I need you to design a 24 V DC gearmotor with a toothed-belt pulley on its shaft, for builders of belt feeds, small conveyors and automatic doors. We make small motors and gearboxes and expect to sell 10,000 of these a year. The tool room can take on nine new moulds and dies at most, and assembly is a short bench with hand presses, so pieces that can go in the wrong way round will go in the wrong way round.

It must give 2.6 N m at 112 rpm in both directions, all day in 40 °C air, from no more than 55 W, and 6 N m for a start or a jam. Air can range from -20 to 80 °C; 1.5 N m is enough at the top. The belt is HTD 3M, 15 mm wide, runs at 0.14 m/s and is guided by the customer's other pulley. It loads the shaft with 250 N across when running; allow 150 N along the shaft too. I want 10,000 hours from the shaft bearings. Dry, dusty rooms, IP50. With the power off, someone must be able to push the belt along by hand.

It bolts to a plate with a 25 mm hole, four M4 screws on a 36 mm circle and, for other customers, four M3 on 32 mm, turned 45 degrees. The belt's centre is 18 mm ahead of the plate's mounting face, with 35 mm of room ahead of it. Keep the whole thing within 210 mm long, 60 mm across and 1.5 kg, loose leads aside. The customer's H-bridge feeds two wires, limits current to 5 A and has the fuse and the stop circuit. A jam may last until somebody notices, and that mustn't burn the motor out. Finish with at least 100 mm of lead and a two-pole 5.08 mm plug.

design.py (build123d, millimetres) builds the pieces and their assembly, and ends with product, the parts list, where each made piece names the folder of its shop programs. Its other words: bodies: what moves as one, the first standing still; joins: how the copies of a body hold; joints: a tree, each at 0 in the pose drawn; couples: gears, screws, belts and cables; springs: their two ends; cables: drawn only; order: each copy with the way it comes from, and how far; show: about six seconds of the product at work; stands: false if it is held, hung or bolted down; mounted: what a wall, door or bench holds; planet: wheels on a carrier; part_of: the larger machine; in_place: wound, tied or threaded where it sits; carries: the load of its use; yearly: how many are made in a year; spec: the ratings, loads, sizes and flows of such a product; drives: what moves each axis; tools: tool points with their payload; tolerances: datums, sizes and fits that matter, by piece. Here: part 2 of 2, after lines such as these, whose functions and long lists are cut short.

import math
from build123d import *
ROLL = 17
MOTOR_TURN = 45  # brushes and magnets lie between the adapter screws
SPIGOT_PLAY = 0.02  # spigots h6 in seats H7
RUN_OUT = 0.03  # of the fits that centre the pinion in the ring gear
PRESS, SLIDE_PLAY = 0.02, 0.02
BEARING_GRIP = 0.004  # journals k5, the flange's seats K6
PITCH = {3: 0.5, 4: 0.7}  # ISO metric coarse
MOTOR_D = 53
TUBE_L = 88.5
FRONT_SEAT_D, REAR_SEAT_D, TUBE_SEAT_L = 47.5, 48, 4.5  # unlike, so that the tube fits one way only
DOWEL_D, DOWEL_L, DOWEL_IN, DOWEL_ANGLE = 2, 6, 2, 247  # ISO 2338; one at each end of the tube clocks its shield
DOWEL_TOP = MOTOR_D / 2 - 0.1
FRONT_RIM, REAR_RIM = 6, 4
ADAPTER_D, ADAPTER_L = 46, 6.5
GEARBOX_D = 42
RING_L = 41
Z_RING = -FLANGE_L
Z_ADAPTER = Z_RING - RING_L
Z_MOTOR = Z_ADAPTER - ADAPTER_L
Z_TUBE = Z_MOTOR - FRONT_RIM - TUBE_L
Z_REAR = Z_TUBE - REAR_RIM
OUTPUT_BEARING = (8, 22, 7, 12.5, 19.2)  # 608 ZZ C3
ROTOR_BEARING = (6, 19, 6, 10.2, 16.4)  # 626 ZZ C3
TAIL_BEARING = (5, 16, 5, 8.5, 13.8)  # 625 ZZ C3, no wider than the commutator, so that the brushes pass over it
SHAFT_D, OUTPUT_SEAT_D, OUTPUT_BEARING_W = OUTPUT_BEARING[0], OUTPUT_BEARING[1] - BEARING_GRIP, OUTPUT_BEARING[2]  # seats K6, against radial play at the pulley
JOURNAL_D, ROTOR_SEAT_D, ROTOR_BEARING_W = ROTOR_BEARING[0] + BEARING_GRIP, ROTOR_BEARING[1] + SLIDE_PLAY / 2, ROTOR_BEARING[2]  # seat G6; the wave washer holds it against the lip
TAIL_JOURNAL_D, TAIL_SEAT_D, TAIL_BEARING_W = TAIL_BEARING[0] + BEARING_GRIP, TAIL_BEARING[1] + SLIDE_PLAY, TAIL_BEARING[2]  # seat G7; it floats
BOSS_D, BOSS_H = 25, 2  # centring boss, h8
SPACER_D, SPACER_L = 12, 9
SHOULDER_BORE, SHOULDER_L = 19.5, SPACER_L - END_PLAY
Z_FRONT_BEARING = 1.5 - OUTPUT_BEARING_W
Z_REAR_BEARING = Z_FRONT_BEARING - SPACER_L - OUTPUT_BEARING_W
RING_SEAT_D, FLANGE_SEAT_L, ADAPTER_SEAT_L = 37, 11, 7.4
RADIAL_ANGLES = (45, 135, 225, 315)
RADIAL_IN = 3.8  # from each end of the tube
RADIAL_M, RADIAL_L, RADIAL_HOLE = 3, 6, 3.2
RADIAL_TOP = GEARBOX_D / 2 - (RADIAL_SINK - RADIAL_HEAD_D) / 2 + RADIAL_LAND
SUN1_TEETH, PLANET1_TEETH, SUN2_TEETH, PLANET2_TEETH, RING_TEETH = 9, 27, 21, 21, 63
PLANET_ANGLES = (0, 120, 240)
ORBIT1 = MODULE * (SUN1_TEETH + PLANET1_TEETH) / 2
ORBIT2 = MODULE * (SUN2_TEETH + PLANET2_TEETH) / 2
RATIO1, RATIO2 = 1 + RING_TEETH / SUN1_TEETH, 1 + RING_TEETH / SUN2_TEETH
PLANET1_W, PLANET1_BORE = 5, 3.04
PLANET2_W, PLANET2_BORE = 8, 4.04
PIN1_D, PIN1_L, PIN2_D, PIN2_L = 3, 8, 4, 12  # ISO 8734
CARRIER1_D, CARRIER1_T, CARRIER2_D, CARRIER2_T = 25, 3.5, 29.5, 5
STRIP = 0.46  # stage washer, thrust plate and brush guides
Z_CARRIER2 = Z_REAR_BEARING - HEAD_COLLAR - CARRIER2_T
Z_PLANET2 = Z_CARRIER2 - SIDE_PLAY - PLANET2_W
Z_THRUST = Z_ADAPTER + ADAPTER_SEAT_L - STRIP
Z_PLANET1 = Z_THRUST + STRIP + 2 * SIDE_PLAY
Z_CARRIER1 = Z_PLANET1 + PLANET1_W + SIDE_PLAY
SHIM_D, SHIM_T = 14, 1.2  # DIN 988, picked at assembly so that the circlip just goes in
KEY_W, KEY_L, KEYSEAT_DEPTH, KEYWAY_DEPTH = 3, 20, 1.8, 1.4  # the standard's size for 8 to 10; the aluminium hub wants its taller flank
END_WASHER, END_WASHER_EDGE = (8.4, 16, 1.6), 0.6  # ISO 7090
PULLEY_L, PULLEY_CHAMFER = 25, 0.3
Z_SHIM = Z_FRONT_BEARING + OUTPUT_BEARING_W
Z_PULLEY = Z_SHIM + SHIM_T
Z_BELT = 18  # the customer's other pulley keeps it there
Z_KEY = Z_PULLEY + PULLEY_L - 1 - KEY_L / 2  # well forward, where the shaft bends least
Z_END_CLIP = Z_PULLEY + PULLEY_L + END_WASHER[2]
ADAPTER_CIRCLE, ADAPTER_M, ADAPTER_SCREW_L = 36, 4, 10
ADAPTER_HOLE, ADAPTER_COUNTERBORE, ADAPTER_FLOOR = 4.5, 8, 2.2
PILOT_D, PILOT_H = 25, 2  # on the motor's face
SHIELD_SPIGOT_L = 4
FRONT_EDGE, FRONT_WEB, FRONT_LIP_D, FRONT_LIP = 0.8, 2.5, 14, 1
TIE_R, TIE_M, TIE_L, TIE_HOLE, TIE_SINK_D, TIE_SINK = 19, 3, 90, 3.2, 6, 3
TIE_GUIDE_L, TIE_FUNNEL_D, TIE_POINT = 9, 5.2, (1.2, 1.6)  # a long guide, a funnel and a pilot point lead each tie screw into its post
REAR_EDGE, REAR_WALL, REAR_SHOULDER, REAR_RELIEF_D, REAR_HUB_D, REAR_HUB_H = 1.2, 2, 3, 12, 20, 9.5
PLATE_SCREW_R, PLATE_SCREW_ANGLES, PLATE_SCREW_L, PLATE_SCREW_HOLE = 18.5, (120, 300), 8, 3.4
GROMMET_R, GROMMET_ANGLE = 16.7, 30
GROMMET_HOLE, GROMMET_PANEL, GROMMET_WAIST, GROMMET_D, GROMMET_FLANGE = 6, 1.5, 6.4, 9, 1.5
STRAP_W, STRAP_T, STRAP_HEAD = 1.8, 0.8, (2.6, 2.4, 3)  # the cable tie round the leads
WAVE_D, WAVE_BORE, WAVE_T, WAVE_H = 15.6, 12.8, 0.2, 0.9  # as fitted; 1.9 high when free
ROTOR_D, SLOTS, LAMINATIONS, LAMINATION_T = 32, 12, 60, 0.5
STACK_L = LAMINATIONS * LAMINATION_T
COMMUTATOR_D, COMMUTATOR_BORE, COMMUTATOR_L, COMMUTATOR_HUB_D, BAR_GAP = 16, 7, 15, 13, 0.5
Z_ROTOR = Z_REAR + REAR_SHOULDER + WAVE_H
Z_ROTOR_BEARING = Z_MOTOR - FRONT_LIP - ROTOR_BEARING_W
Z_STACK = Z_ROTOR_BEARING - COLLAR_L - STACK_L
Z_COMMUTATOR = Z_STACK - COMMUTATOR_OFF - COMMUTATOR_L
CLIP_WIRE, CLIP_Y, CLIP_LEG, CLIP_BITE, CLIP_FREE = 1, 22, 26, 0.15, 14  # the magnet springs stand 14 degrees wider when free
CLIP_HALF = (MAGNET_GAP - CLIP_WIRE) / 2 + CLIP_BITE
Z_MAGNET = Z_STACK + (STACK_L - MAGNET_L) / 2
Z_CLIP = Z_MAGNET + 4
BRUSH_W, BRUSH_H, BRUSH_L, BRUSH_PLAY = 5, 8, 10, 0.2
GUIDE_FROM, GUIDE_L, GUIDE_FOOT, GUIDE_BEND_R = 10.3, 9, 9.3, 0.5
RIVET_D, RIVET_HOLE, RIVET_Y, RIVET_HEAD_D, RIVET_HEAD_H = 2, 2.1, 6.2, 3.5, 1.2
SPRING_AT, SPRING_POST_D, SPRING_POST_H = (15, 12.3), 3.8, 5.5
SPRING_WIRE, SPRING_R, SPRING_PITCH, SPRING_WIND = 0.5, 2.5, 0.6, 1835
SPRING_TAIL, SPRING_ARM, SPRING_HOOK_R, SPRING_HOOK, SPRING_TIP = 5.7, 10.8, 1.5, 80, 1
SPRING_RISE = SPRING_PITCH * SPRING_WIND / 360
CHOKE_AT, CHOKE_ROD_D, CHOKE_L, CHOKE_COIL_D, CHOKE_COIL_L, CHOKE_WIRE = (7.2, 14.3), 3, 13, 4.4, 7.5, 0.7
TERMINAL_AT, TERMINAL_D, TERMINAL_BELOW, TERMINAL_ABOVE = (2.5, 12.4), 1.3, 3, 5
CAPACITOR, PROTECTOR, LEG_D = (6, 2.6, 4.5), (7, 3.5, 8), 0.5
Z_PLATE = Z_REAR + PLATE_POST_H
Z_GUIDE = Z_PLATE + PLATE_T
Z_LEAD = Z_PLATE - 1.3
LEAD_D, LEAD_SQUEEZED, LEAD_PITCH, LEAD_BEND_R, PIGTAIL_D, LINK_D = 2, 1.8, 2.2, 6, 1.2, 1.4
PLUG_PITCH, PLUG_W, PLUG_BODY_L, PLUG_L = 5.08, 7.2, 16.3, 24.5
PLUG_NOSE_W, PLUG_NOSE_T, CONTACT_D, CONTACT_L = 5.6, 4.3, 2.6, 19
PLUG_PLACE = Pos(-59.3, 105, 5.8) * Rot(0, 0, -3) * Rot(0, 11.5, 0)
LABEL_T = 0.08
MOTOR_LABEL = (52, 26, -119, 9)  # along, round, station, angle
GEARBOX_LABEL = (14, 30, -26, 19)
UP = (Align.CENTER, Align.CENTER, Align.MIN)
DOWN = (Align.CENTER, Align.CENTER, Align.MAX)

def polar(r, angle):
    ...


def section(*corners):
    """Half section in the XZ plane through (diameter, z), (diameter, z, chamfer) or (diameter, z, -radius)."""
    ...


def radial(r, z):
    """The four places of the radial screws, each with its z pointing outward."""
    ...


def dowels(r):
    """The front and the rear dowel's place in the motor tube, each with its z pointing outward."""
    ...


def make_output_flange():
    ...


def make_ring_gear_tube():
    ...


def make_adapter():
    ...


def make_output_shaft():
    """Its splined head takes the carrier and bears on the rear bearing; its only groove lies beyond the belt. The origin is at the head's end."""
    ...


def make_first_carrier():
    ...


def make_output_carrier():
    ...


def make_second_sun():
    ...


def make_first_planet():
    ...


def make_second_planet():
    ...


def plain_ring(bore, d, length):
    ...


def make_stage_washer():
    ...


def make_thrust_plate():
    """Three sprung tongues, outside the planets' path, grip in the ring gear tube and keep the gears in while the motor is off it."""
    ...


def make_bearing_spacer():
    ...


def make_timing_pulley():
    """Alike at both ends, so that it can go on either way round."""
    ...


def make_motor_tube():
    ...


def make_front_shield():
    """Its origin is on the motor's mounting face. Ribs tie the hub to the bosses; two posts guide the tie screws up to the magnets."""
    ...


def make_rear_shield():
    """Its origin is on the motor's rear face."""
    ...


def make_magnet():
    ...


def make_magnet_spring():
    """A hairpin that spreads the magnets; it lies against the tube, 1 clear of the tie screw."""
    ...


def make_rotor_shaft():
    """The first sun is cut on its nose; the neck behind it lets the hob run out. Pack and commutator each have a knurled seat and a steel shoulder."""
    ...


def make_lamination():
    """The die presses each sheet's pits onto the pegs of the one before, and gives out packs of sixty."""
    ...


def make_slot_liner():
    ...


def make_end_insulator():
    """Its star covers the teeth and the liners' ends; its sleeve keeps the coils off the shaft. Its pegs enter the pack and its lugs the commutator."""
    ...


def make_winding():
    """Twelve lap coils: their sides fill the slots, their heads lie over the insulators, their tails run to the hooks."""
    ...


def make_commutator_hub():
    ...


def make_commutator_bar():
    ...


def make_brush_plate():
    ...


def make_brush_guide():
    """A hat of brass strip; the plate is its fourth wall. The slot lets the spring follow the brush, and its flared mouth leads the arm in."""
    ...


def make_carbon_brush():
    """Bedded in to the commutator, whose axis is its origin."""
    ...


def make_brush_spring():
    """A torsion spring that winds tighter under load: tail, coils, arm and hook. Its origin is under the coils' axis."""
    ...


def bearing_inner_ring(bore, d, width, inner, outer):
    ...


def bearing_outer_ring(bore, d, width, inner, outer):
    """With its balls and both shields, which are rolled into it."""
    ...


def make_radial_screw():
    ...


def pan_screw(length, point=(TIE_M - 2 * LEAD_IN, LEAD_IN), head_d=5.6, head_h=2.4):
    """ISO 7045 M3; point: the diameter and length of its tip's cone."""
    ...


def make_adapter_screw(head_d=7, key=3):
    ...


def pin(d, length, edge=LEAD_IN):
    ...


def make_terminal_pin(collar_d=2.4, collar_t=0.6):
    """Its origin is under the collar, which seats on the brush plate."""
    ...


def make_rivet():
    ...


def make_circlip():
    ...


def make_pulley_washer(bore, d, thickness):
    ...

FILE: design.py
def make_key():
    with BuildPart() as key:
        with BuildSketch():
            SlotOverall(KEY_L, KEY_W)
        extrude(amount=KEY_W)
        chamfer(key.faces().sort_by(Axis.Z)[0].edges() + key.faces().sort_by(Axis.Z)[-1].edges(), 0.2)
    return key.part


def make_wave_washer():
    wave = (WAVE_H - WAVE_T) / 2
    rims = [Edge.make_spline([(*polar(d / 2, a), wave + polar(wave, 3 * a)[0]) for a in range(0, 360, 10)], periodic=True) for d in (WAVE_BORE, WAVE_D)]
    with BuildPart() as washer:
        extrude(Face.make_surface_from_curves(*rims), amount=WAVE_T, dir=(0, 0, 1))
    return washer.part


def make_grommet():
    """Its waist is squeezed by the shield, and each of its two holes by a lead."""
    low, high, edge = -GROMMET_FLANGE, GROMMET_PANEL + GROMMET_FLANGE, -0.4 * GROMMET_FLANGE
    with BuildPart() as grommet:
        revolve(section((0, low), (GROMMET_D, low, edge), (GROMMET_D, 0, edge), (GROMMET_WAIST, 0), (GROMMET_WAIST, GROMMET_PANEL),
                        (GROMMET_D, GROMMET_PANEL, edge), (GROMMET_D, high, edge), (0, high)), Axis.Z)
        with GridLocations(LEAD_PITCH, 0, 2, 1):
            Hole(LEAD_SQUEEZED / 2)
    return grommet.part


def make_lead_tie():
    """Drawn tight round both leads; its head bears on the grommet and keeps a pull off the terminals."""
    with BuildPart() as tie:
        with BuildSketch(Plane.XY.offset((STRAP_HEAD[2] - STRAP_W) / 2)):
            SlotCenterToCenter(LEAD_PITCH, LEAD_SQUEEZED + 2 * STRAP_T)
            SlotCenterToCenter(LEAD_PITCH, LEAD_SQUEEZED, mode=Mode.SUBTRACT)
        extrude(amount=STRAP_W)
        with Locations((0, -LEAD_D / 2)):
            Box(*STRAP_HEAD, align=(Align.CENTER, Align.MAX, Align.MIN))
    return tie.part


def make_choke_coil():
    with BuildPart() as coil:
        revolve(section((CHOKE_ROD_D, 0), (CHOKE_COIL_D, 0, -0.3), (CHOKE_COIL_D, CHOKE_COIL_L, -0.3), (CHOKE_ROD_D, CHOKE_COIL_L)), Axis.Z)
    return coil.part


def two_legged(size, leg=4):
    with BuildPart() as body:
        with Locations((0, 0, leg)):
            Box(*size, align=UP)
        fillet(body.edges(), 0.6)
        with GridLocations(2 * TERMINAL_AT[0], 0, 2, 1):
            Cylinder(LEG_D / 2, leg + 1, align=UP)
    return body.part


def make_capacitor():
    return two_legged(CAPACITOR)


def make_thermal_protector():
    return two_legged(PROTECTOR)


def make_plug_housing():
    """Two poles: the wires enter at z = 0, the keyed noses point up, the latch lies on -x."""
    deep, back = 2 * PLUG_PITCH, -PLUG_W / 2
    with BuildPart() as plug:
        Box(PLUG_W, deep, PLUG_BODY_L, align=UP)
        with Locations((-back, 0, 8.5)):
            Box(1, deep, PLUG_BODY_L, align=UP, mode=Mode.SUBTRACT)  # finger grip
        with Locations((back, 0, 10)):
            Box(0.8, deep, PLUG_BODY_L, align=UP, mode=Mode.SUBTRACT)
        with Locations((back, 0, 4.6), (back, 0, 6)):
            Box(0.6, deep - 1, 0.6)  # grip ribs
        with BuildSketch(Plane.XY.offset(PLUG_BODY_L)) as noses:
            with Locations((0.3, 0)), GridLocations(0, PLUG_PITCH, 1, 2):
                Rectangle(PLUG_NOSE_W, PLUG_NOSE_T)
            fillet(noses.vertices().group_by(Axis.X)[-1], 1.5)
        extrude(amount=PLUG_L - PLUG_BODY_L)
        with Locations((0.3 - PLUG_NOSE_W / 2, 0, PLUG_BODY_L)), GridLocations(0, PLUG_PITCH, 1, 2):
            Box(1, 1, PLUG_L - PLUG_BODY_L, align=UP, mode=Mode.SUBTRACT)  # coding grooves
        with BuildSketch(Plane.XZ):
            Polygon((back + 0.4, 13), (back + 0.4, PLUG_BODY_L), (back + 0.7, PLUG_BODY_L), (back + 0.7, 21), (back + 0.2, 21), (back - 0.9, 18.5), (back - 0.9, 17.6), (back - 0.3, 17.6), (back - 0.3, 14), align=None)
        extrude(amount=1.2, both=True)  # latch
        with GridLocations(0, PLUG_PITCH, 1, 2):
            Cylinder(CONTACT_D / 2, CONTACT_L + 3, align=UP, mode=Mode.SUBTRACT)
            with Locations((0.3, 0, PLUG_L)):
                Box(3, 2, 4, align=DOWN, mode=Mode.SUBTRACT)  # for the header's pins
            with Locations((back, 0, 14.5)):
                Box(3, 1.8, 2.8, mode=Mode.SUBTRACT)  # windows of the contacts' barbs
    return plug.part


def make_plug_contact():
    with BuildPart() as contact:
        Cylinder(CONTACT_D / 2, CONTACT_L, align=UP)
        with Locations((0, 0, CONTACT_L)):
            Box(CONTACT_D, 1, 7, align=DOWN, mode=Mode.SUBTRACT)  # the fork that takes the pin
    return contact.part


def label(d, along, around):
    with BuildPart() as film:
        Cylinder(d / 2 + LABEL_T, along)
        Cylinder(d / 2, along, mode=Mode.SUBTRACT)
        with BuildSketch(Plane.YZ):
            RectangleRounded(d * math.sin(around / d), along, 1.2)
        extrude(amount=d, mode=Mode.INTERSECT)
    return film.part


# ---- Places ----

BODY = Location(Plane((0, 0, MOTOR_D / 2), x_dir=(polar(1, ROLL)[1], 0, polar(1, ROLL)[0]), z_dir=(0, -1, 0)))
MOTOR = BODY * Rot(0, 0, MOTOR_TURN)
FORWARD, BACK = [0, -1, 0], [0, 1, 0]
SIDES = (0, 180)


def at(z, turn=0, x=0, y=0, frame=BODY):
    return frame * Rot(0, 0, turn) * Pos(x, y, z)


def in_motor(z, turn=0, x=0, y=0):
    return at(z, turn, x, y, MOTOR)


def point(place):
    return [round(v, 3) for v in place.position]


def way(place, direction=(1, 0, 0)):
    return [round(v, 4) for v in (place * Pos(*direction)).position - place.position]


if __name__ == "__main__":
    lamination, liner, insulator, bar = make_lamination(), make_slot_liner(), make_end_insulator(), make_commutator_bar()
    magnet, magnet_spring, guide, brush, brush_spring = make_magnet(), make_magnet_spring(), make_brush_guide(), make_carbon_brush(), make_brush_spring()
    rivet, coil, rod, terminal = make_rivet(), make_choke_coil(), pin(CHOKE_ROD_D, CHOKE_L), make_terminal_pin()
    tie_screw, plate_screw, adapter_screw, radial_screw = pan_screw(TIE_L, TIE_POINT), pan_screw(PLATE_SCREW_L), make_adapter_screw(), make_radial_screw()
    planet1, planet2, pin1, pin2 = make_first_planet(), make_second_planet(), pin(PIN1_D, PIN1_L), pin(PIN2_D, PIN2_L)
    output_inner, output_outer = bearing_inner_ring(*OUTPUT_BEARING), bearing_outer_ring(*OUTPUT_BEARING)
    dowel, contact = pin(DOWEL_D, DOWEL_L, 0.2), make_plug_contact()
    assembly = Compound(children=[
        in_motor(Z_TUBE) * make_motor_tube(),  # Motor tube-1
        *[in_motor(Z_TUBE) * place * dowel for place in dowels(DOWEL_TOP - DOWEL_L)],  # Dowel pin
        in_motor(Z_MOTOR) * make_front_shield(),  # Front shield-1
        in_motor(Z_REAR) * make_rear_shield(),  # Rear shield-1
        *[in_motor(Z_MOTOR - TIE_SINK, a, 0, TIE_R) * tie_screw for a in SIDES],  # Tie screw
        *[in_motor(Z_MAGNET, a) * magnet for a in SIDES],  # Magnet
        *[in_motor(Z_CLIP, a, 0, CLIP_Y) * magnet_spring for a in SIDES],  # Magnet spring
        in_motor(Z_REAR + REAR_WALL - GROMMET_PANEL, GROMMET_ANGLE, GROMMET_R) * make_grommet(),  # Grommet-1
        in_motor(Z_REAR + REAR_WALL + GROMMET_FLANGE, GROMMET_ANGLE, GROMMET_R) * make_lead_tie(),  # Lead tie-1
        in_motor(Z_REAR + REAR_SHOULDER) * make_wave_washer(),  # Wave washer-1
        in_motor(Z_PLATE) * make_brush_plate(),  # Brush plate-1
        *[in_motor(Z_GUIDE, a, PLATE_SCREW_R) * plate_screw for a in PLATE_SCREW_ANGLES],  # Brush plate screw
        *[in_motor(Z_GUIDE, a, GUIDE_FROM) * guide for a in SIDES],  # Brush guide
        *[in_motor(Z_GUIDE + STRIP, a, GUIDE_FROM + GUIDE_L / 2, y) * rivet for a in SIDES for y in (RIVET_Y, -RIVET_Y)],  # Rivet
        *[in_motor(Z_GUIDE + BRUSH_PLAY / 2, a) * brush for a in SIDES],  # Carbon brush
        *[in_motor(Z_GUIDE, a, *SPRING_AT) * brush_spring for a in SIDES],  # Brush spring
        *[in_motor(Z_PLATE, a, *CHOKE_AT) * rod for a in SIDES],  # Choke core
        *[in_motor(Z_GUIDE + 2, a, *CHOKE_AT) * coil for a in SIDES],  # Choke coil
        *[in_motor(Z_GUIDE, a, s * TERMINAL_AT[0], TERMINAL_AT[1]) * terminal for a in SIDES for s in (1, -1)],  # Terminal pin
        in_motor(Z_GUIDE + 2, 0, 0, TERMINAL_AT[1] + (TERMINAL_D + LEG_D) / 2) * make_capacitor(),  # Capacitor-1
        in_motor(Z_GUIDE + 2, 180, 0, TERMINAL_AT[1] + (TERMINAL_D + LEG_D) / 2) * make_thermal_protector(),  # Thermal protector-1
        at(Z_ROTOR) * make_rotor_shaft(),  # Rotor shaft-1
        *[in_motor(Z_STACK + k * LAMINATION_T) * lamination for k in range(LAMINATIONS)],  # Lamination
        *[in_motor(Z_STACK, 360 * k / SLOTS) * liner for k in range(SLOTS)],  # Slot liner
        in_motor(Z_STACK + STACK_L) * insulator,  # End insulator-1
        in_motor(Z_STACK) * Rot(180, 0, 0) * insulator,  # End insulator-2
        in_motor(Z_STACK) * make_winding(),  # Rotor winding-1
        in_motor(Z_COMMUTATOR) * make_commutator_hub(),  # Commutator hub-1
        *[in_motor(Z_COMMUTATOR, 360 * k / SLOTS) * bar for k in range(SLOTS)],  # Commutator bar
        at(Z_ROTOR_BEARING) * bearing_inner_ring(*ROTOR_BEARING),  # Rotor bearing inner ring-1
        at(Z_ROTOR_BEARING) * bearing_outer_ring(*ROTOR_BEARING),  # Rotor bearing outer ring-1
        at(Z_ROTOR) * bearing_inner_ring(*TAIL_BEARING),  # Rear rotor bearing inner ring-1
        at(Z_ROTOR) * bearing_outer_ring(*TAIL_BEARING),  # Rear rotor bearing outer ring-1
        at(Z_MOTOR) * make_adapter(),  # Adapter-1
        *[at(Z_MOTOR + ADAPTER_FLOOR, 90 * k, ADAPTER_CIRCLE / 2) * adapter_screw for k in range(4)],  # Adapter screw
        at(Z_ADAPTER) * make_ring_gear_tube(),  # Ring gear tube-1
        *[BODY * place * radial_screw for z in (Z_RING - RADIAL_IN, Z_ADAPTER + RADIAL_IN) for place in radial(RADIAL_TOP, z)],  # Radial screw
        at(Z_THRUST) * make_thrust_plate(),  # Thrust plate-1
        *[at(Z_PLANET1, a, ORBIT1) * planet1 for a in PLANET_ANGLES],  # First planet gear
        at(Z_CARRIER1) * make_first_carrier(),  # First carrier-1
        *[at(Z_CARRIER1 + CARRIER1_T - PIN1_L, a, ORBIT1) * pin1 for a in PLANET_ANGLES],  # First planet pin
        at(Z_CARRIER1) * make_second_sun(),  # Second sun gear-1
        at(Z_CARRIER1 + CARRIER1_T) * make_stage_washer(),  # Stage washer-1
        *[at(Z_PLANET2, a, ORBIT2) * planet2 for a in PLANET_ANGLES],  # Second planet gear
        at(Z_CARRIER2) * make_output_carrier(),  # Output carrier-1
        *[at(Z_CARRIER2 + CARRIER2_T - PIN2_L, a, ORBIT2) * pin2 for a in PLANET_ANGLES],  # Second planet pin
        at(Z_CARRIER2) * make_output_shaft(),  # Output shaft-1
        at(0) * make_output_flange(),  # Output flange-1
        *[at(z) * output_inner for z in (Z_FRONT_BEARING, Z_REAR_BEARING)],  # Output bearing inner ring
        *[at(z) * output_outer for z in (Z_FRONT_BEARING, Z_REAR_BEARING)],  # Output bearing outer ring
        at(Z_FRONT_BEARING - SPACER_L) * make_bearing_spacer(),  # Bearing spacer-1
        at(Z_SHIM) * plain_ring(SHAFT_D + 0.06, SHIM_D, SHIM_T),  # Shim ring-1
        at(Z_END_CLIP, -90) * make_circlip(),  # Circlip-1
        at(Z_KEY, 0, SHAFT_D / 2 - KEYSEAT_DEPTH) * Rot(0, 90, 0) * make_key(),  # Parallel key-1
        at(Z_PULLEY) * make_timing_pulley(),  # Timing pulley 3M-1
        at(Z_PULLEY + PULLEY_L) * make_pulley_washer(*END_WASHER),  # Pulley washer-1
        at(*MOTOR_LABEL[2:]) * label(MOTOR_D, *MOTOR_LABEL[:2]),  # Motor label-1
        at(*GEARBOX_LABEL[2:]) * label(GEARBOX_D, *GEARBOX_LABEL[:2]),  # Gearbox label-1
        PLUG_PLACE * make_plug_housing(),  # Plug housing-1
        *[PLUG_PLACE * Pos(0, s * PLUG_PITCH / 2, 3) * contact for s in (-1, 1)],  # Plug contact
    ])


def copies(name, count, first=1):
    return [f"{name}-{k}" for k in range(first, first + count)]


def put(names, direction, travel, **more):
    return {"put": [names] if isinstance(names, str) else names, "from": direction, "travel": travel, **more}


def made(folder, material, finish, **more):
    return {"folder": folder, "material": material, "finish": finish, **more}


def bought(name, material, finish, grams, **more):
    return {"bought": name, "material": material, "finish": finish, "grams": grams, **more}


def hinge(name, on, moves, place):
    return {"name": name, "type": "hinge", "on": on, "moves": moves, "at": point(place), "axis": FORWARD}


def cable(d, finish, *stops):
    """Through (point, direction) pairs; a point alone takes its direction from its neighbours."""
    points = [Vector(s[0] if len(s) == 2 else s) for s in stops]
    ways = [Vector(s[1]) if len(s) == 2 else (points[k + 1] - points[k]).normalized() + (points[k] - points[k - 1]).normalized() for k, s in enumerate(stops)]
    return {"d": d, "finish": finish, "through": [["frame", list(p), list(w.normalized())] for p, w in zip(points, ways)]}


def motor_stop(x, y, z, direction, turn=0):
    return point(in_motor(z, turn, x, y)), way(in_motor(0, turn), direction)


def lead(pole, finish, inside, loop):
    """From a terminal pin, in a quarter turn down to the tie and the grommet, and round the loose loop to a contact; pole is 1 for plus, -1 for minus."""
    bore, contact = Vector(polar(GROMMET_R - pole * LEAD_PITCH / 2, GROMMET_ANGLE)), PLUG_PLACE * Pos(0, -pole * PLUG_PITCH / 2, 0)
    along = (bore - Vector(inside[-1][:2])).normalized()
    turn = bore - along * LEAD_BEND_R
    return cable(LEAD_D, finish, *(motor_stop(x, y, Z_LEAD, w) for x, y, w in inside), motor_stop(turn.X, turn.Y, Z_LEAD, along),
                 *(motor_stop(bore.X, bore.Y, z, (0, 0, -1)) for z in (Z_LEAD - LEAD_BEND_R, Z_REAR - 2)), *loop,
                 (point(contact * Pos(0, 0, 1)), way(contact, (0, 0, 1))), (point(contact * Pos(0, 0, 3)), way(contact, (0, 0, 1))))


def choke_tails(turn):
    """One end of the coil goes to the terminal pin, the other to the top of the brush guide."""
    coil, terminal, guide = Vector(CHOKE_AT), Vector(TERMINAL_AT), Vector(GUIDE_FROM + 3, 0)
    low, high = Z_GUIDE + 2 + CHOKE_WIRE, Z_GUIDE + BRUSH_H + BRUSH_PLAY + STRIP + CHOKE_WIRE / 2
    runs = [((end - coil).normalized(), end, short, z) for end, short, z in ((terminal, TERMINAL_D / 2, low), (guide, 0, high))]
    return [cable(CHOKE_WIRE, "copper", *(motor_stop(p.X, p.Y, z, w, turn) for p in (coil + w * CHOKE_COIL_D / 2, end - w * short))) for w, end, short, z in runs]


def link():
    """0.5 mm2, under the brush plate: from the black lead's terminal pin round the commutator to the protector's."""
    x, y = TERMINAL_AT
    bow = [motor_stop(*polar(r, a), Z_LEAD, (*polar(1, a + 90), 0)) for r, a in ((12, 140), (12, 180), (12.5, 220), (14.2, 255))]
    return cable(LINK_D, "black plastic", motor_stop(-x - TERMINAL_D / 2, y, Z_LEAD, (-1, -0.3, 0)), *bow, motor_stop(x - TERMINAL_D / 2, -y - 0.3, Z_LEAD, (1, 0.6, 0)))


def pigtail(turn):
    """Sleeved; it loops beside the guide, long enough for 4 mm of wear, and is soldered to the guide's foot."""
    back = COMMUTATOR_D / 2 + BRUSH_L
    return cable(PIGTAIL_D, "white plastic", motor_stop(back, 0, Z_GUIDE + 6, (1, 0, 0), turn), motor_stop(back + 2.5, -2.6, Z_GUIDE + 6.8, (0, -1, 0.3), turn),
                 motor_stop(back - 0.5, -6, Z_GUIDE + 8, (-1, -0.5, 0), turn), motor_stop(GUIDE_FROM + 2.5, -7.3, Z_GUIDE + 5.5, (-0.7, -0.2, -1), turn),
                 motor_stop(GUIDE_FROM + 1.2, -8, Z_GUIDE + STRIP, (0, 0, -1), turn))


def spring(copy, *ends):
    return {"copy": copy, "from": ["frame", point(ends[0])], "to": ["frame", point(ends[1])]}


def fit(d, z, size, **more):
    """A round face on a piece's own axis, and the band that it is held to about its size as drawn."""
    return {"at": [0, 0, z], "d": d, "size": size, "ra": 0.8, **more}


def face(d, z, place):
    """A flat ring through that diameter, and how closely it is placed."""
    return {"at": [d / 2, 0, z], "place": place}


def pin_holes(orbit, d, thickness):
    return {"features": [{"at": [*polar(orbit, a), thickness / 2], "d": d - PRESS, "size": "H7", "position": 0.04} for a in PLANET_ANGLES]}


LAMINATION_COPIES, BARS = copies("Lamination", LAMINATIONS), copies("Commutator bar", SLOTS)
BEARING_625, BEARING_626, BEARING_608 = ({"bought": f"BEARING {size}"} for size in (625, 626, 608))  # all ordered as ZZ C3, with motor grease for 150 C
COMMUTATOR = "hook commutator, 12 bars, 16 x 7 x 15"
CHOKE = "rod core suppression choke 1.5 uH 5 A"
PLUG = "2-pole power supply plug, crimp, 5.08 pitch, 24 V 12 A"

product = {
    "name": "Brushed DC planetary gearmotor with timing pulley",
    "yearly": 10000,
    "pieces": {
        "Motor tube": made("motor_tube", "mild steel S235", "#8f8b7c zinc steel"),
        "Front shield": made("front_shield", "zinc", "zinc"),
        "Rear shield": made("rear_shield", "zinc", "zinc"),
        "Magnet spring": made("magnet_spring", "spring steel", "steel", flexible=True),
        "Brush plate": made("brush_plate", "PA6-GF30", "black plastic"),
        "Brush guide": made("brush_guide", "brass C260", "brass"),
        "Brush spring": made("brush_spring", "spring steel", "steel", flexible=True),
        "Rotor shaft": made("rotor_shaft", "alloy steel 42CrMo4", "ground steel"),
        "Lamination": made("lamination", "electrical steel M400-50A", "steel"),
        "End insulator": made("end_insulator", "PA6-GF30", "blue plastic"),
        "Adapter": made("adapter", "aluminium 6061-T6", "aluminium"),
        "Ring gear tube": made("ring_gear_tube", "steel C45", "#8f8b7c zinc steel"),
        "Thrust plate": made("thrust_plate", "spring steel", "steel", flexible=True),
        "First planet gear": made("first_planet", "case-hardening steel 16MnCr5", "steel"),
        "First carrier": made("first_carrier", "steel C45", "steel"),
        "Second sun gear": made("second_sun", "case-hardening steel 16MnCr5", "steel"),
        "Stage washer": made("stage_washer", "spring steel", "steel"),
        "Second planet gear": made("second_planet", "case-hardening steel 16MnCr5", "steel"),
        "Output carrier": made("output_carrier", "steel C45", "steel"),
        "Output shaft": made("output_shaft", "alloy steel 42CrMo4", "ground steel"),
        "Output flange": made("output_flange", "aluminium 6061-T6", "aluminium"),
        "Bearing spacer": made("bearing_spacer", "free-cutting steel 11SMnPb30", "steel"),
        "Timing pulley 3M": made("timing_pulley", "aluminium 6061-T6", "aluminium"),
        "Magnet": bought("ferrite arc magnet Y30, 47 x 33 x 40", "ferrite", "dark grey", 68),
        "Rotor winding": bought("enamelled copper winding wire 0.475, class F, 12 coils of 27 turns, 24 V 2.3 A", "copper", "copper", 70),
        "Slot liner": bought("slot liner, aramid paper 0.2 x 30", "paper", "white", 0.1),
        "Commutator hub": bought(COMMUTATOR, "bakelite", "brown plastic", 2),
        "Commutator bar": bought(COMMUTATOR, "copper", "copper", 0.7),
        "Carbon brush": bought("motor carbon brush 5 x 8 x 10, copper-graphite, with sleeved pigtail, 4.8 A", "copper graphite", "black", 1.2),
        "Choke core": bought(CHOKE, "ferrite", "dark grey", 0.45),
        "Choke coil": bought(CHOKE, "copper", "copper", 0.45),
        "Capacitor": bought("ceramic suppression capacitor 4.7 nF 100 V, 5 mm pitch", "ceramic", "yellow plastic", 0.2),
        "Thermal protector": bought("self-heating bimetal motor protector, 24 V DC 10 A contact, opens at 130 C with no current, at 115 C with 2.3 A and at 60 C with 5 A, resets itself, 5 mm pitch",
                                    "PPS", "black plastic", 0.6),
        "Terminal pin": bought("knurled press-in solder terminal pin 1.3 x 10 with collar, tinned brass", "brass", "tin", 0.12),
        "Grommet": bought("rubber grommet for a 6 mm hole, two leads of 2 mm, 1.5 mm panel", "rubber", "black rubber", 0.2, flexible=True),
        "Lead tie": bought("cable tie 71 x 1.8, heat-stabilised, cut off at its head", "PA6", "black plastic", 0.05),
        "Wave washer": bought("wave spring washer for bearing 625, 15.6 x 12.8 x 0.2, 20 N", "spring steel", "bright steel", 0.1, flexible=True),
        "Rotor bearing inner ring": BEARING_626,
        "Rotor bearing outer ring": BEARING_626,
        "Rear rotor bearing inner ring": BEARING_625,
        "Rear rotor bearing outer ring": BEARING_625,
        "Output bearing inner ring": BEARING_608,
        "Output bearing outer ring": BEARING_608,
        "Tie screw": bought(f"pan head tie screw M3 x {TIE_L}, cross recess, part threaded, pilot point, with thread lock", "steel", "zinc steel", 5,
                            threads=[{"male": True, "d": TIE_M, "pitch": PITCH[TIE_M], "from": [0, 0, 18 - TIE_L], "to": [0, 0, TIE_POINT[1] - TIE_L]}]),
        "Dowel pin": {"bought": f"ISO2338 {DOWEL_D}x{DOWEL_L}"},
        "Brush plate screw": {"bought": f"ISO7045 M3x{PLATE_SCREW_L}"},  # set with thread lock
        "Adapter screw": {"bought": f"ISO4762 M4x{ADAPTER_SCREW_L}"},  # set with thread lock
        "Rivet": {"bought": "RIVET 2x2.46"},
        "Radial screw": bought("countersunk screw ISO 7046 M3x6, cross recess, with thread lock", "steel", "zinc steel", 0.35,
                               threads=[{"male": True, "d": RADIAL_M, "pitch": PITCH[RADIAL_M], "from": [0, 0, -1.4], "to": [0, 0, -RADIAL_L]}]),
        "First planet pin": bought("hardened dowel pin 3 m6 x 8, steel, ISO 8734", "hardened steel, 60 HRC", "ground steel", 0.44),
        "Second planet pin": bought("hardened dowel pin 4 m6 x 12, steel, ISO 8734", "hardened steel, 60 HRC", "ground steel", 1.2),
        "Shim ring": bought("shim ring 8 x 14 x 1.2, steel, DIN 988", "steel strip, cold rolled", "steel", 1),
        "Circlip": bought("shaft circlip DIN 471 8 x 0.8, groove 7.6 x 0.9", "spring steel", "blackened spring steel", 0.24, flexible=True),
        "Parallel key": bought("parallel key DIN6885 A 3 x 3 x 20, steel C45", "steel C45", "bright steel", 1.4),
        "Pulley washer": bought("chamfered washer ISO 7090 8.4 x 16 x 1.6, steel", "steel", "#7a6e60 steel", 1.8),
        "Motor label": bought("self-adhesive polyester label 52 x 26", "PET", "light grey plastic", 0.15),

        "Gearbox label": bought("self-adhesive polyester label 30 x 14", "PET", "light grey plastic", 0.05),
        "Plug housing": bought(PLUG, "PA6", "#5d8f62 plastic", 1.6),
        "Plug contact": bought(PLUG, "brass", "tin", 0.5),
    },
    "bodies": {
        "frame": ["Motor tube-1"],  # with the brushes, which slide 4 mm as they wear, and the plug, which hangs on its leads
        "rotor": ["Rotor shaft-1", *LAMINATION_COPIES, *copies("Slot liner", SLOTS), *copies("End insulator", 2), "Rotor winding-1",
                  "Commutator hub-1", *BARS, "Rotor bearing inner ring-1", "Rear rotor bearing inner ring-1"],
        "first carrier": ["First carrier-1", "Second sun gear-1", "Stage washer-1", *copies("First planet pin", 3)],  # the washer lies loose on it
        "output": ["Output shaft-1", "Output carrier-1", *copies("Second planet pin", 3), *copies("Output bearing inner ring", 2), "Bearing spacer-1",
                   "Shim ring-1", "Circlip-1", "Parallel key-1", "Timing pulley 3M-1", "Pulley washer-1"],
        **{f"first planet {k}": [f"First planet gear-{k}"] for k in (1, 2, 3)},
        **{f"second planet {k}": [f"Second planet gear-{k}"] for k in (1, 2, 3)},
    },
    "joins": [
        *[[name, "Motor tube-1", "glue"] for name in (*copies("Magnet", 2), "Motor label-1")],
        *[[name, "Brush plate-1", "glue"] for name in copies("Choke core", 2)],
        *[[name, "Motor tube-1", "press"] for name in copies("Dowel pin", 2)],
        *[[name, "Brush plate-1", "press"] for name in copies("Terminal pin", 4)],
        *[["Capacitor-1", name, "solder"] for name in copies("Terminal pin", 2)],
        *[["Thermal protector-1", name, "solder"] for name in copies("Terminal pin", 2, 3)],
        *[[sheet, last, "press"] for last, sheet in zip(LAMINATION_COPIES, LAMINATION_COPIES[1:])],  # pegs in pits
        *[[name, "Rotor shaft-1", "press"] for name in (*LAMINATION_COPIES, "End insulator-1", "Commutator hub-1", "Rotor bearing inner ring-1", "Rear rotor bearing inner ring-1")],
        *[["Rotor winding-1", name, "tie"] for name in copies("End insulator", 2)],
        *[["Rotor winding-1", name, "weld"] for name in BARS],  # resistance-fused in the hooks
        ["Grommet-1", "Rear shield-1", "snap"],
        ["Thrust plate-1", "Ring gear tube-1", "clamp"],  # its three sprung tongues press outward on the bore
        ["Gearbox label-1", "Ring gear tube-1", "glue"],
        *[[name, "First carrier-1", "press"] for name in ("Second sun gear-1", *copies("First planet pin", 3))],
        *[[name, "Output carrier-1", "press"] for name in ("Output shaft-1", *copies("Second planet pin", 3))],
        *[[name, "Output shaft-1", "press"] for name in copies("Output bearing inner ring", 2)],
        ["Timing pulley 3M-1", "Output shaft-1", "glue"],  # retaining compound keeps the keyed hub from rocking at each reversal
    ],
    "joints": [
        hinge("output", "frame", "output", at(Z_FRONT_BEARING)),
        hinge("first carrier", "frame", "first carrier", at(Z_CARRIER1)),  # it has no bearing, and floats in the two meshes
        hinge("rotor", "frame", "rotor", at(Z_STACK)),
        *[hinge(f"first planet {k}", "first carrier", f"first planet {k}", at(Z_PLANET1 + PLANET1_W / 2, a, ORBIT1)) for k, a in enumerate(PLANET_ANGLES, 1)],
        *[hinge(f"second planet {k}", "output", f"second planet {k}", at(Z_PLANET2 + PLANET2_W / 2, a, ORBIT2)) for k, a in enumerate(PLANET_ANGLES, 1)],
    ],
    "couples": [
        *[{"follows": f"second planet {k}", "drive": "output", "ratio": -RING_TEETH / PLANET2_TEETH, "planet": True,
           "between": [f"Second planet gear-{k}", "Ring gear tube-1"]} for k in (1, 2, 3)],
        {"follows": "first carrier", "drive": "output", "ratio": RATIO2, "planet": True, "between": ["Second sun gear-1", "Second planet gear-1"]},
        *[{"follows": f"first planet {k}", "drive": "first carrier", "ratio": -RING_TEETH / PLANET1_TEETH, "planet": True,
           "between": [f"First planet gear-{k}", "Ring gear tube-1"]} for k in (1, 2, 3)],
        {"follows": "rotor", "drive": "first carrier", "ratio": RATIO1, "planet": True, "between": ["Rotor shaft-1", "First planet gear-1"]},
    ],
    "springs": [
        *[spring(f"Magnet spring-{k}", in_motor(Z_CLIP, a, -CLIP_HALF, CLIP_Y), in_motor(Z_CLIP, a, CLIP_HALF, CLIP_Y)) for k, a in enumerate(SIDES, 1)],
        *[spring(f"Brush spring-{k}", in_motor(Z_GUIDE + SPRING_WIRE / 2, a, SPRING_AT[0] - SPRING_R, SPRING_AT[1] + SPRING_TAIL),
                 in_motor(Z_GUIDE + SPRING_WIRE / 2 + SPRING_RISE, a, COMMUTATOR_D / 2 + BRUSH_L + SPRING_WIRE / 2, -SPRING_WIRE)) for k, a in enumerate(SIDES, 1)],
    ],
    # 648 conductors in 0.5 mWb give 0.05 N m an ampere: 0.10 N m at 2.3 A and 3,600 rpm, through 32:1 at 81%. The peak is at the host's current limit.
    # Insulation class F. Bolted to its machine, it gives the rated torque without pause in air up to 40 C, and 1.5 N m at 80 C.
    # The motor's current heats the protector's bimetal, so that it cuts off an overload or a jam before the winding overheats.
    "drives": [{"joint": "output", "by": ["Magnet-1", "Rotor winding-1"], "rated": 2.6, "peak": 6, "speed": 675, "brake": False}],
    "tools": [{"on": "Timing pulley 3M-1", "at": point(at(Z_BELT)), "payload_kg": 25}],
    "carries": [{"on": ["Timing pulley 3M-1"], "newtons": 250}],
    # One rail: 24 V from the host's H-bridge, 2.3 A rated, limited to 5 A; the host has the fuse and the stop circuit.
    # Plug, red lead (0.75 mm2), terminal pin, choke, brush guide, pigtail, brush, commutator, winding, and back the same way
    # through the thermal protector, the link and the black lead. The capacitor lies across the leads' pins. There is no brake, encoder or board.
    "cables": [
        lead(1, "#8a2820 plastic", [(TERMINAL_AT[0] + TERMINAL_D / 2, TERMINAL_AT[1], (1, -0.2, 0))],
             [(-20, 170, 35), (-34.5, 174, 31.5), (-51, 167, 24.5), (-61.5, 157, 19.5), (-71, 144, 15), (-76, 131, 11.5), (-77, 119, 8), (-72, 110.5, 4.5), (-66, 104.5, 2)]),
        lead(-1, "black plastic", [(-TERMINAL_AT[0] + TERMINAL_D / 2, TERMINAL_AT[1] + 0.3, (1, 0.6, 0)), (TERMINAL_AT[0] + 2, TERMINAL_AT[1] + 2.3, (1, -0.05, 0))],
             [(-21.5, 166.5, 33.5), (-38, 170, 30.5), (-51, 165, 27.5), (-63.5, 154, 23), (-75, 138, 18), (-81, 125, 14), (-81.5, 113, 10), (-76, 108, 6.5), (-67, 107.5, 3)]),
        link(), *[tail for a in SIDES for tail in choke_tails(a)], *[pigtail(a) for a in SIDES],
    ],
    "order": [
        {"group": "lamination pack", "steps": [  # stacked and locked in the die, a sheet a stroke
            {"put": ["Lamination-1"]},
            *[put(name, FORWARD, 2) for name in LAMINATION_COPIES[1:]]]},
        {"group": "rotor", "steps": [
            {"put": ["Rotor shaft-1"]},
            put("@lamination pack", BACK, 70),  # in one stroke, up to the collar
            put("End insulator-1", FORWARD, 50),
            put(copies("Slot liner", SLOTS), BACK, 70),  # folded narrow, they spring open in the slots
            put("End insulator-2", BACK, 40),
            put(["Commutator hub-1", *BARS], BACK, 30),
            {"put": ["Rotor winding-1"], "in_place": "wound"},  # then fused, impregnated, skimmed and balanced
            put(["Rotor bearing inner ring-1", "Rotor bearing outer ring-1"], FORWARD, 30),
            put(["Rear rotor bearing inner ring-1", "Rear rotor bearing outer ring-1"], BACK, 10)]},
        {"group": "stator", "steps": [
            {"put": ["Motor tube-1"]},
            put(copies("Magnet", 2), FORWARD, 60),  # not yet magnetised; glued on a mandrel that is keyed in the dowel holes
            put(copies("Magnet spring", 2), BACK, 75),  # bow first, along the tube's wall
            put(copies("Dowel pin", 2), way(in_motor(0, DOWEL_ANGLE)), 8)]},
        {"group": "brush gear", "steps": [
            {"put": ["Brush plate-1"]},
            put(copies("Brush guide", 2), FORWARD, 15),
            put(copies("Rivet", 4), FORWARD, 15),
            put(copies("Terminal pin", 4), FORWARD, 15),
            *[put([f"Choke core-{k}", f"Choke coil-{k}"], FORWARD, 15) for k in (1, 2)],
            put(["Capacitor-1", "Thermal protector-1"], FORWARD, 15)]},
        {"group": "first stage carrier", "steps": [
            {"put": ["First carrier-1"]},
            put(copies("First planet pin", 3), BACK, 10),
            put("Second sun gear-1", FORWARD, 10)]},
        {"group": "output shaft", "steps": [
            {"put": ["Output carrier-1"]},
            put(copies("Second planet pin", 3), BACK, 10),
            put("Output shaft-1", FORWARD, 10),
            put(["Output bearing inner ring-2", "Output bearing outer ring-2"], FORWARD, 55),
            put("Bearing spacer-1", FORWARD, 48)]},
        {"group": "gearbox", "steps": [
            {"put": ["Output flange-1"]},  # warmed to 80 C, so that both outer rings slide in
            put("@output shaft", BACK, 55),
            put(["Output bearing inner ring-1", "Output bearing outer ring-1"], FORWARD, 40),  # pressed by its inner ring, with the shaft's head on the anvil
            put("Ring gear tube-1", BACK, 25),
            *[put(f"Radial screw-{k}", way(at(0, a)), 8) for k, a in enumerate(RADIAL_ANGLES, 1)],
            put(copies("Second planet gear", 3), BACK, 30),
            put("Stage washer-1", BACK, 22),
            put("@first stage carrier", BACK, 30),
            put(copies("First planet gear", 3), BACK, 16),
            put("Thrust plate-1", BACK, 10)]},  # 4 g of grease go in with the gears, and are no piece
        {"put": ["Rear shield-1"]},
        put("Grommet-1", BACK, 6),
        put("Lead tie-1", FORWARD, 15),  # it comes in on the leads, which are soldered to the brush gear first
        put("Wave washer-1", FORWARD, 15),
        put("@brush gear", FORWARD, 10),
        put(copies("Brush plate screw", 2), FORWARD, 20),
        put("@rotor", FORWARD, 25),  # through the empty guides
        *[put(f"Carbon brush-{k}", way(in_motor(0, a)), 20) for k, a in enumerate(SIDES, 1)],  # from outside, onto the commutator; the pigtail is soldered next
        put(copies("Brush spring", 2), FORWARD, 15),  # the arm is then wound up and swung into the slot's mouth
        put("@stator", FORWARD, 120),
        put("Front shield-1", FORWARD, 42),
        put(copies("Tie screw", 2), FORWARD, 115),  # only now, closed, is the motor magnetised
        put("Adapter-1", FORWARD, 25),
        put(copies("Adapter screw", 4), FORWARD, 30),
        put("@gearbox", FORWARD, 20),
        *[put(f"Radial screw-{k}", way(at(0, a)), 8) for k, a in enumerate(RADIAL_ANGLES, 5)],
        put("Shim ring-1", FORWARD, 32),
        put("Parallel key-1", way(at(0)), 5),
        put("Timing pulley 3M-1", FORWARD, 30),
        put("Pulley washer-1", FORWARD, 5),
        put("Circlip-1", FORWARD, 5),
        put(["Motor label-1", "Gearbox label-1"], [0, 0, 1], 20),
        put(["Plug housing-1", *copies("Plug contact", 2)], [0, 0, 1], 20),  # the contacts are crimped on the leads and pushed in
    ],
    "show": [{"move": {"output": 360}, "seconds": 3.5, "steady": True}, {"move": {"output": 90}, "seconds": 2.5}],
    "tolerances": {
        "Output flange": {"features": [*(fit(OUTPUT_SEAT_D, z + OUTPUT_BEARING_W / 2, "JS6") for z in (Z_FRONT_BEARING, Z_REAR_BEARING)), fit(BOSS_D, BOSS_H / 2, "h8"),
                                       fit(RING_SEAT_D - SPIGOT_PLAY, Z_RING - 1, "h6", position=RUN_OUT),
                                       *(face(SHOULDER_BORE + 1, z, 0.025) for z in (Z_FRONT_BEARING, Z_FRONT_BEARING - SHOULDER_L))]},
        "Bearing spacer": {"datums": [[SPACER_D / 2 - 1, 0, 0]], "features": [face(SPACER_D - 2, SPACER_L, 0.025)]},
        "Output shaft": {"features": [fit(SHAFT_D + BEARING_GRIP, Z_FRONT_BEARING - Z_CARRIER2, "js5"), fit(SHAFT_D - SLIDE_PLAY, Z_PULLEY + 1 - Z_CARRIER2, "h6")]},
        "Timing pulley 3M": {"features": [fit(SHAFT_D, PULLEY_L / 2, "H7")]},
        "Ring gear tube": {"features": [fit(RING_SEAT_D, z, "H7", position=RUN_OUT) for z in (ADAPTER_SEAT_L - 1, RING_L - 1)]},
        "Adapter": {"features": [fit(RING_SEAT_D - SPIGOT_PLAY, ADAPTER_L + 1, "h6"), fit(PILOT_D, 1, "H7", position=RUN_OUT)]},
        "Front shield": {"features": [fit(ROTOR_SEAT_D, -FRONT_LIP - ROTOR_BEARING_W / 2, "JS6"), fit(PILOT_D - SPIGOT_PLAY, PILOT_H / 2, "h6", position=RUN_OUT),
                                      fit(FRONT_SEAT_D - SPIGOT_PLAY, -FRONT_RIM - SHIELD_SPIGOT_L / 2, "h6")]},
        "Rear shield": {"features": [fit(TAIL_SEAT_D, REAR_SHOULDER + TAIL_BEARING_W / 2, "JS7"), fit(REAR_SEAT_D - SPIGOT_PLAY, REAR_RIM + SHIELD_SPIGOT_L / 2, "h6")]},
        "Motor tube": {"features": [fit(REAR_SEAT_D, TUBE_SEAT_L - 1, "H7"), fit(FRONT_SEAT_D, TUBE_L - TUBE_SEAT_L + 1, "H7")]},
        "Rotor shaft": {"features": [fit(TAIL_JOURNAL_D, TAIL_BEARING_W / 2, "js5"), fit(JOURNAL_D, Z_ROTOR_BEARING - Z_ROTOR + ROTOR_BEARING_W / 2, "js5")]},
        "First planet gear": {"features": [fit(PLANET1_BORE, PLANET1_W / 2, "JS7")]},
        "Second planet gear": {"features": [fit(PLANET2_BORE, PLANET2_W / 2, "JS7")]},
        "First carrier": pin_holes(ORBIT1, PIN1_D, CARRIER1_T),
        "Output carrier": pin_holes(ORBIT2, PIN2_D, CARRIER2_T),
    },
    "stands": False,
    "mounted": ["Output flange-1"],
    "part_of": "belt drive of a machine",
    "spec": {"grams": 1270, "size": [189, None, 53], "volts": 24, "watts": 55, "ip": 50, "rpm": 3600, "celsius": [-20, 80],
             "hot": {"Thermal protector-1": 130},  # it opens there, and gets no hotter
             "mates": [["Output flange-1", "PCD 36"], ["Output flange-1", "PCD 32"]],
             "loads": [{"joint": "output", "newton_metres": 6}, {"on": "Output shaft-1", "newtons": 150, "way": BACK},
                       {"on": "Timing pulley 3M-1", "newtons": 535, "way": [0, 0, -1], "at": point(at(Z_BELT))}]},  # both sides of the belt at the peak torque
}
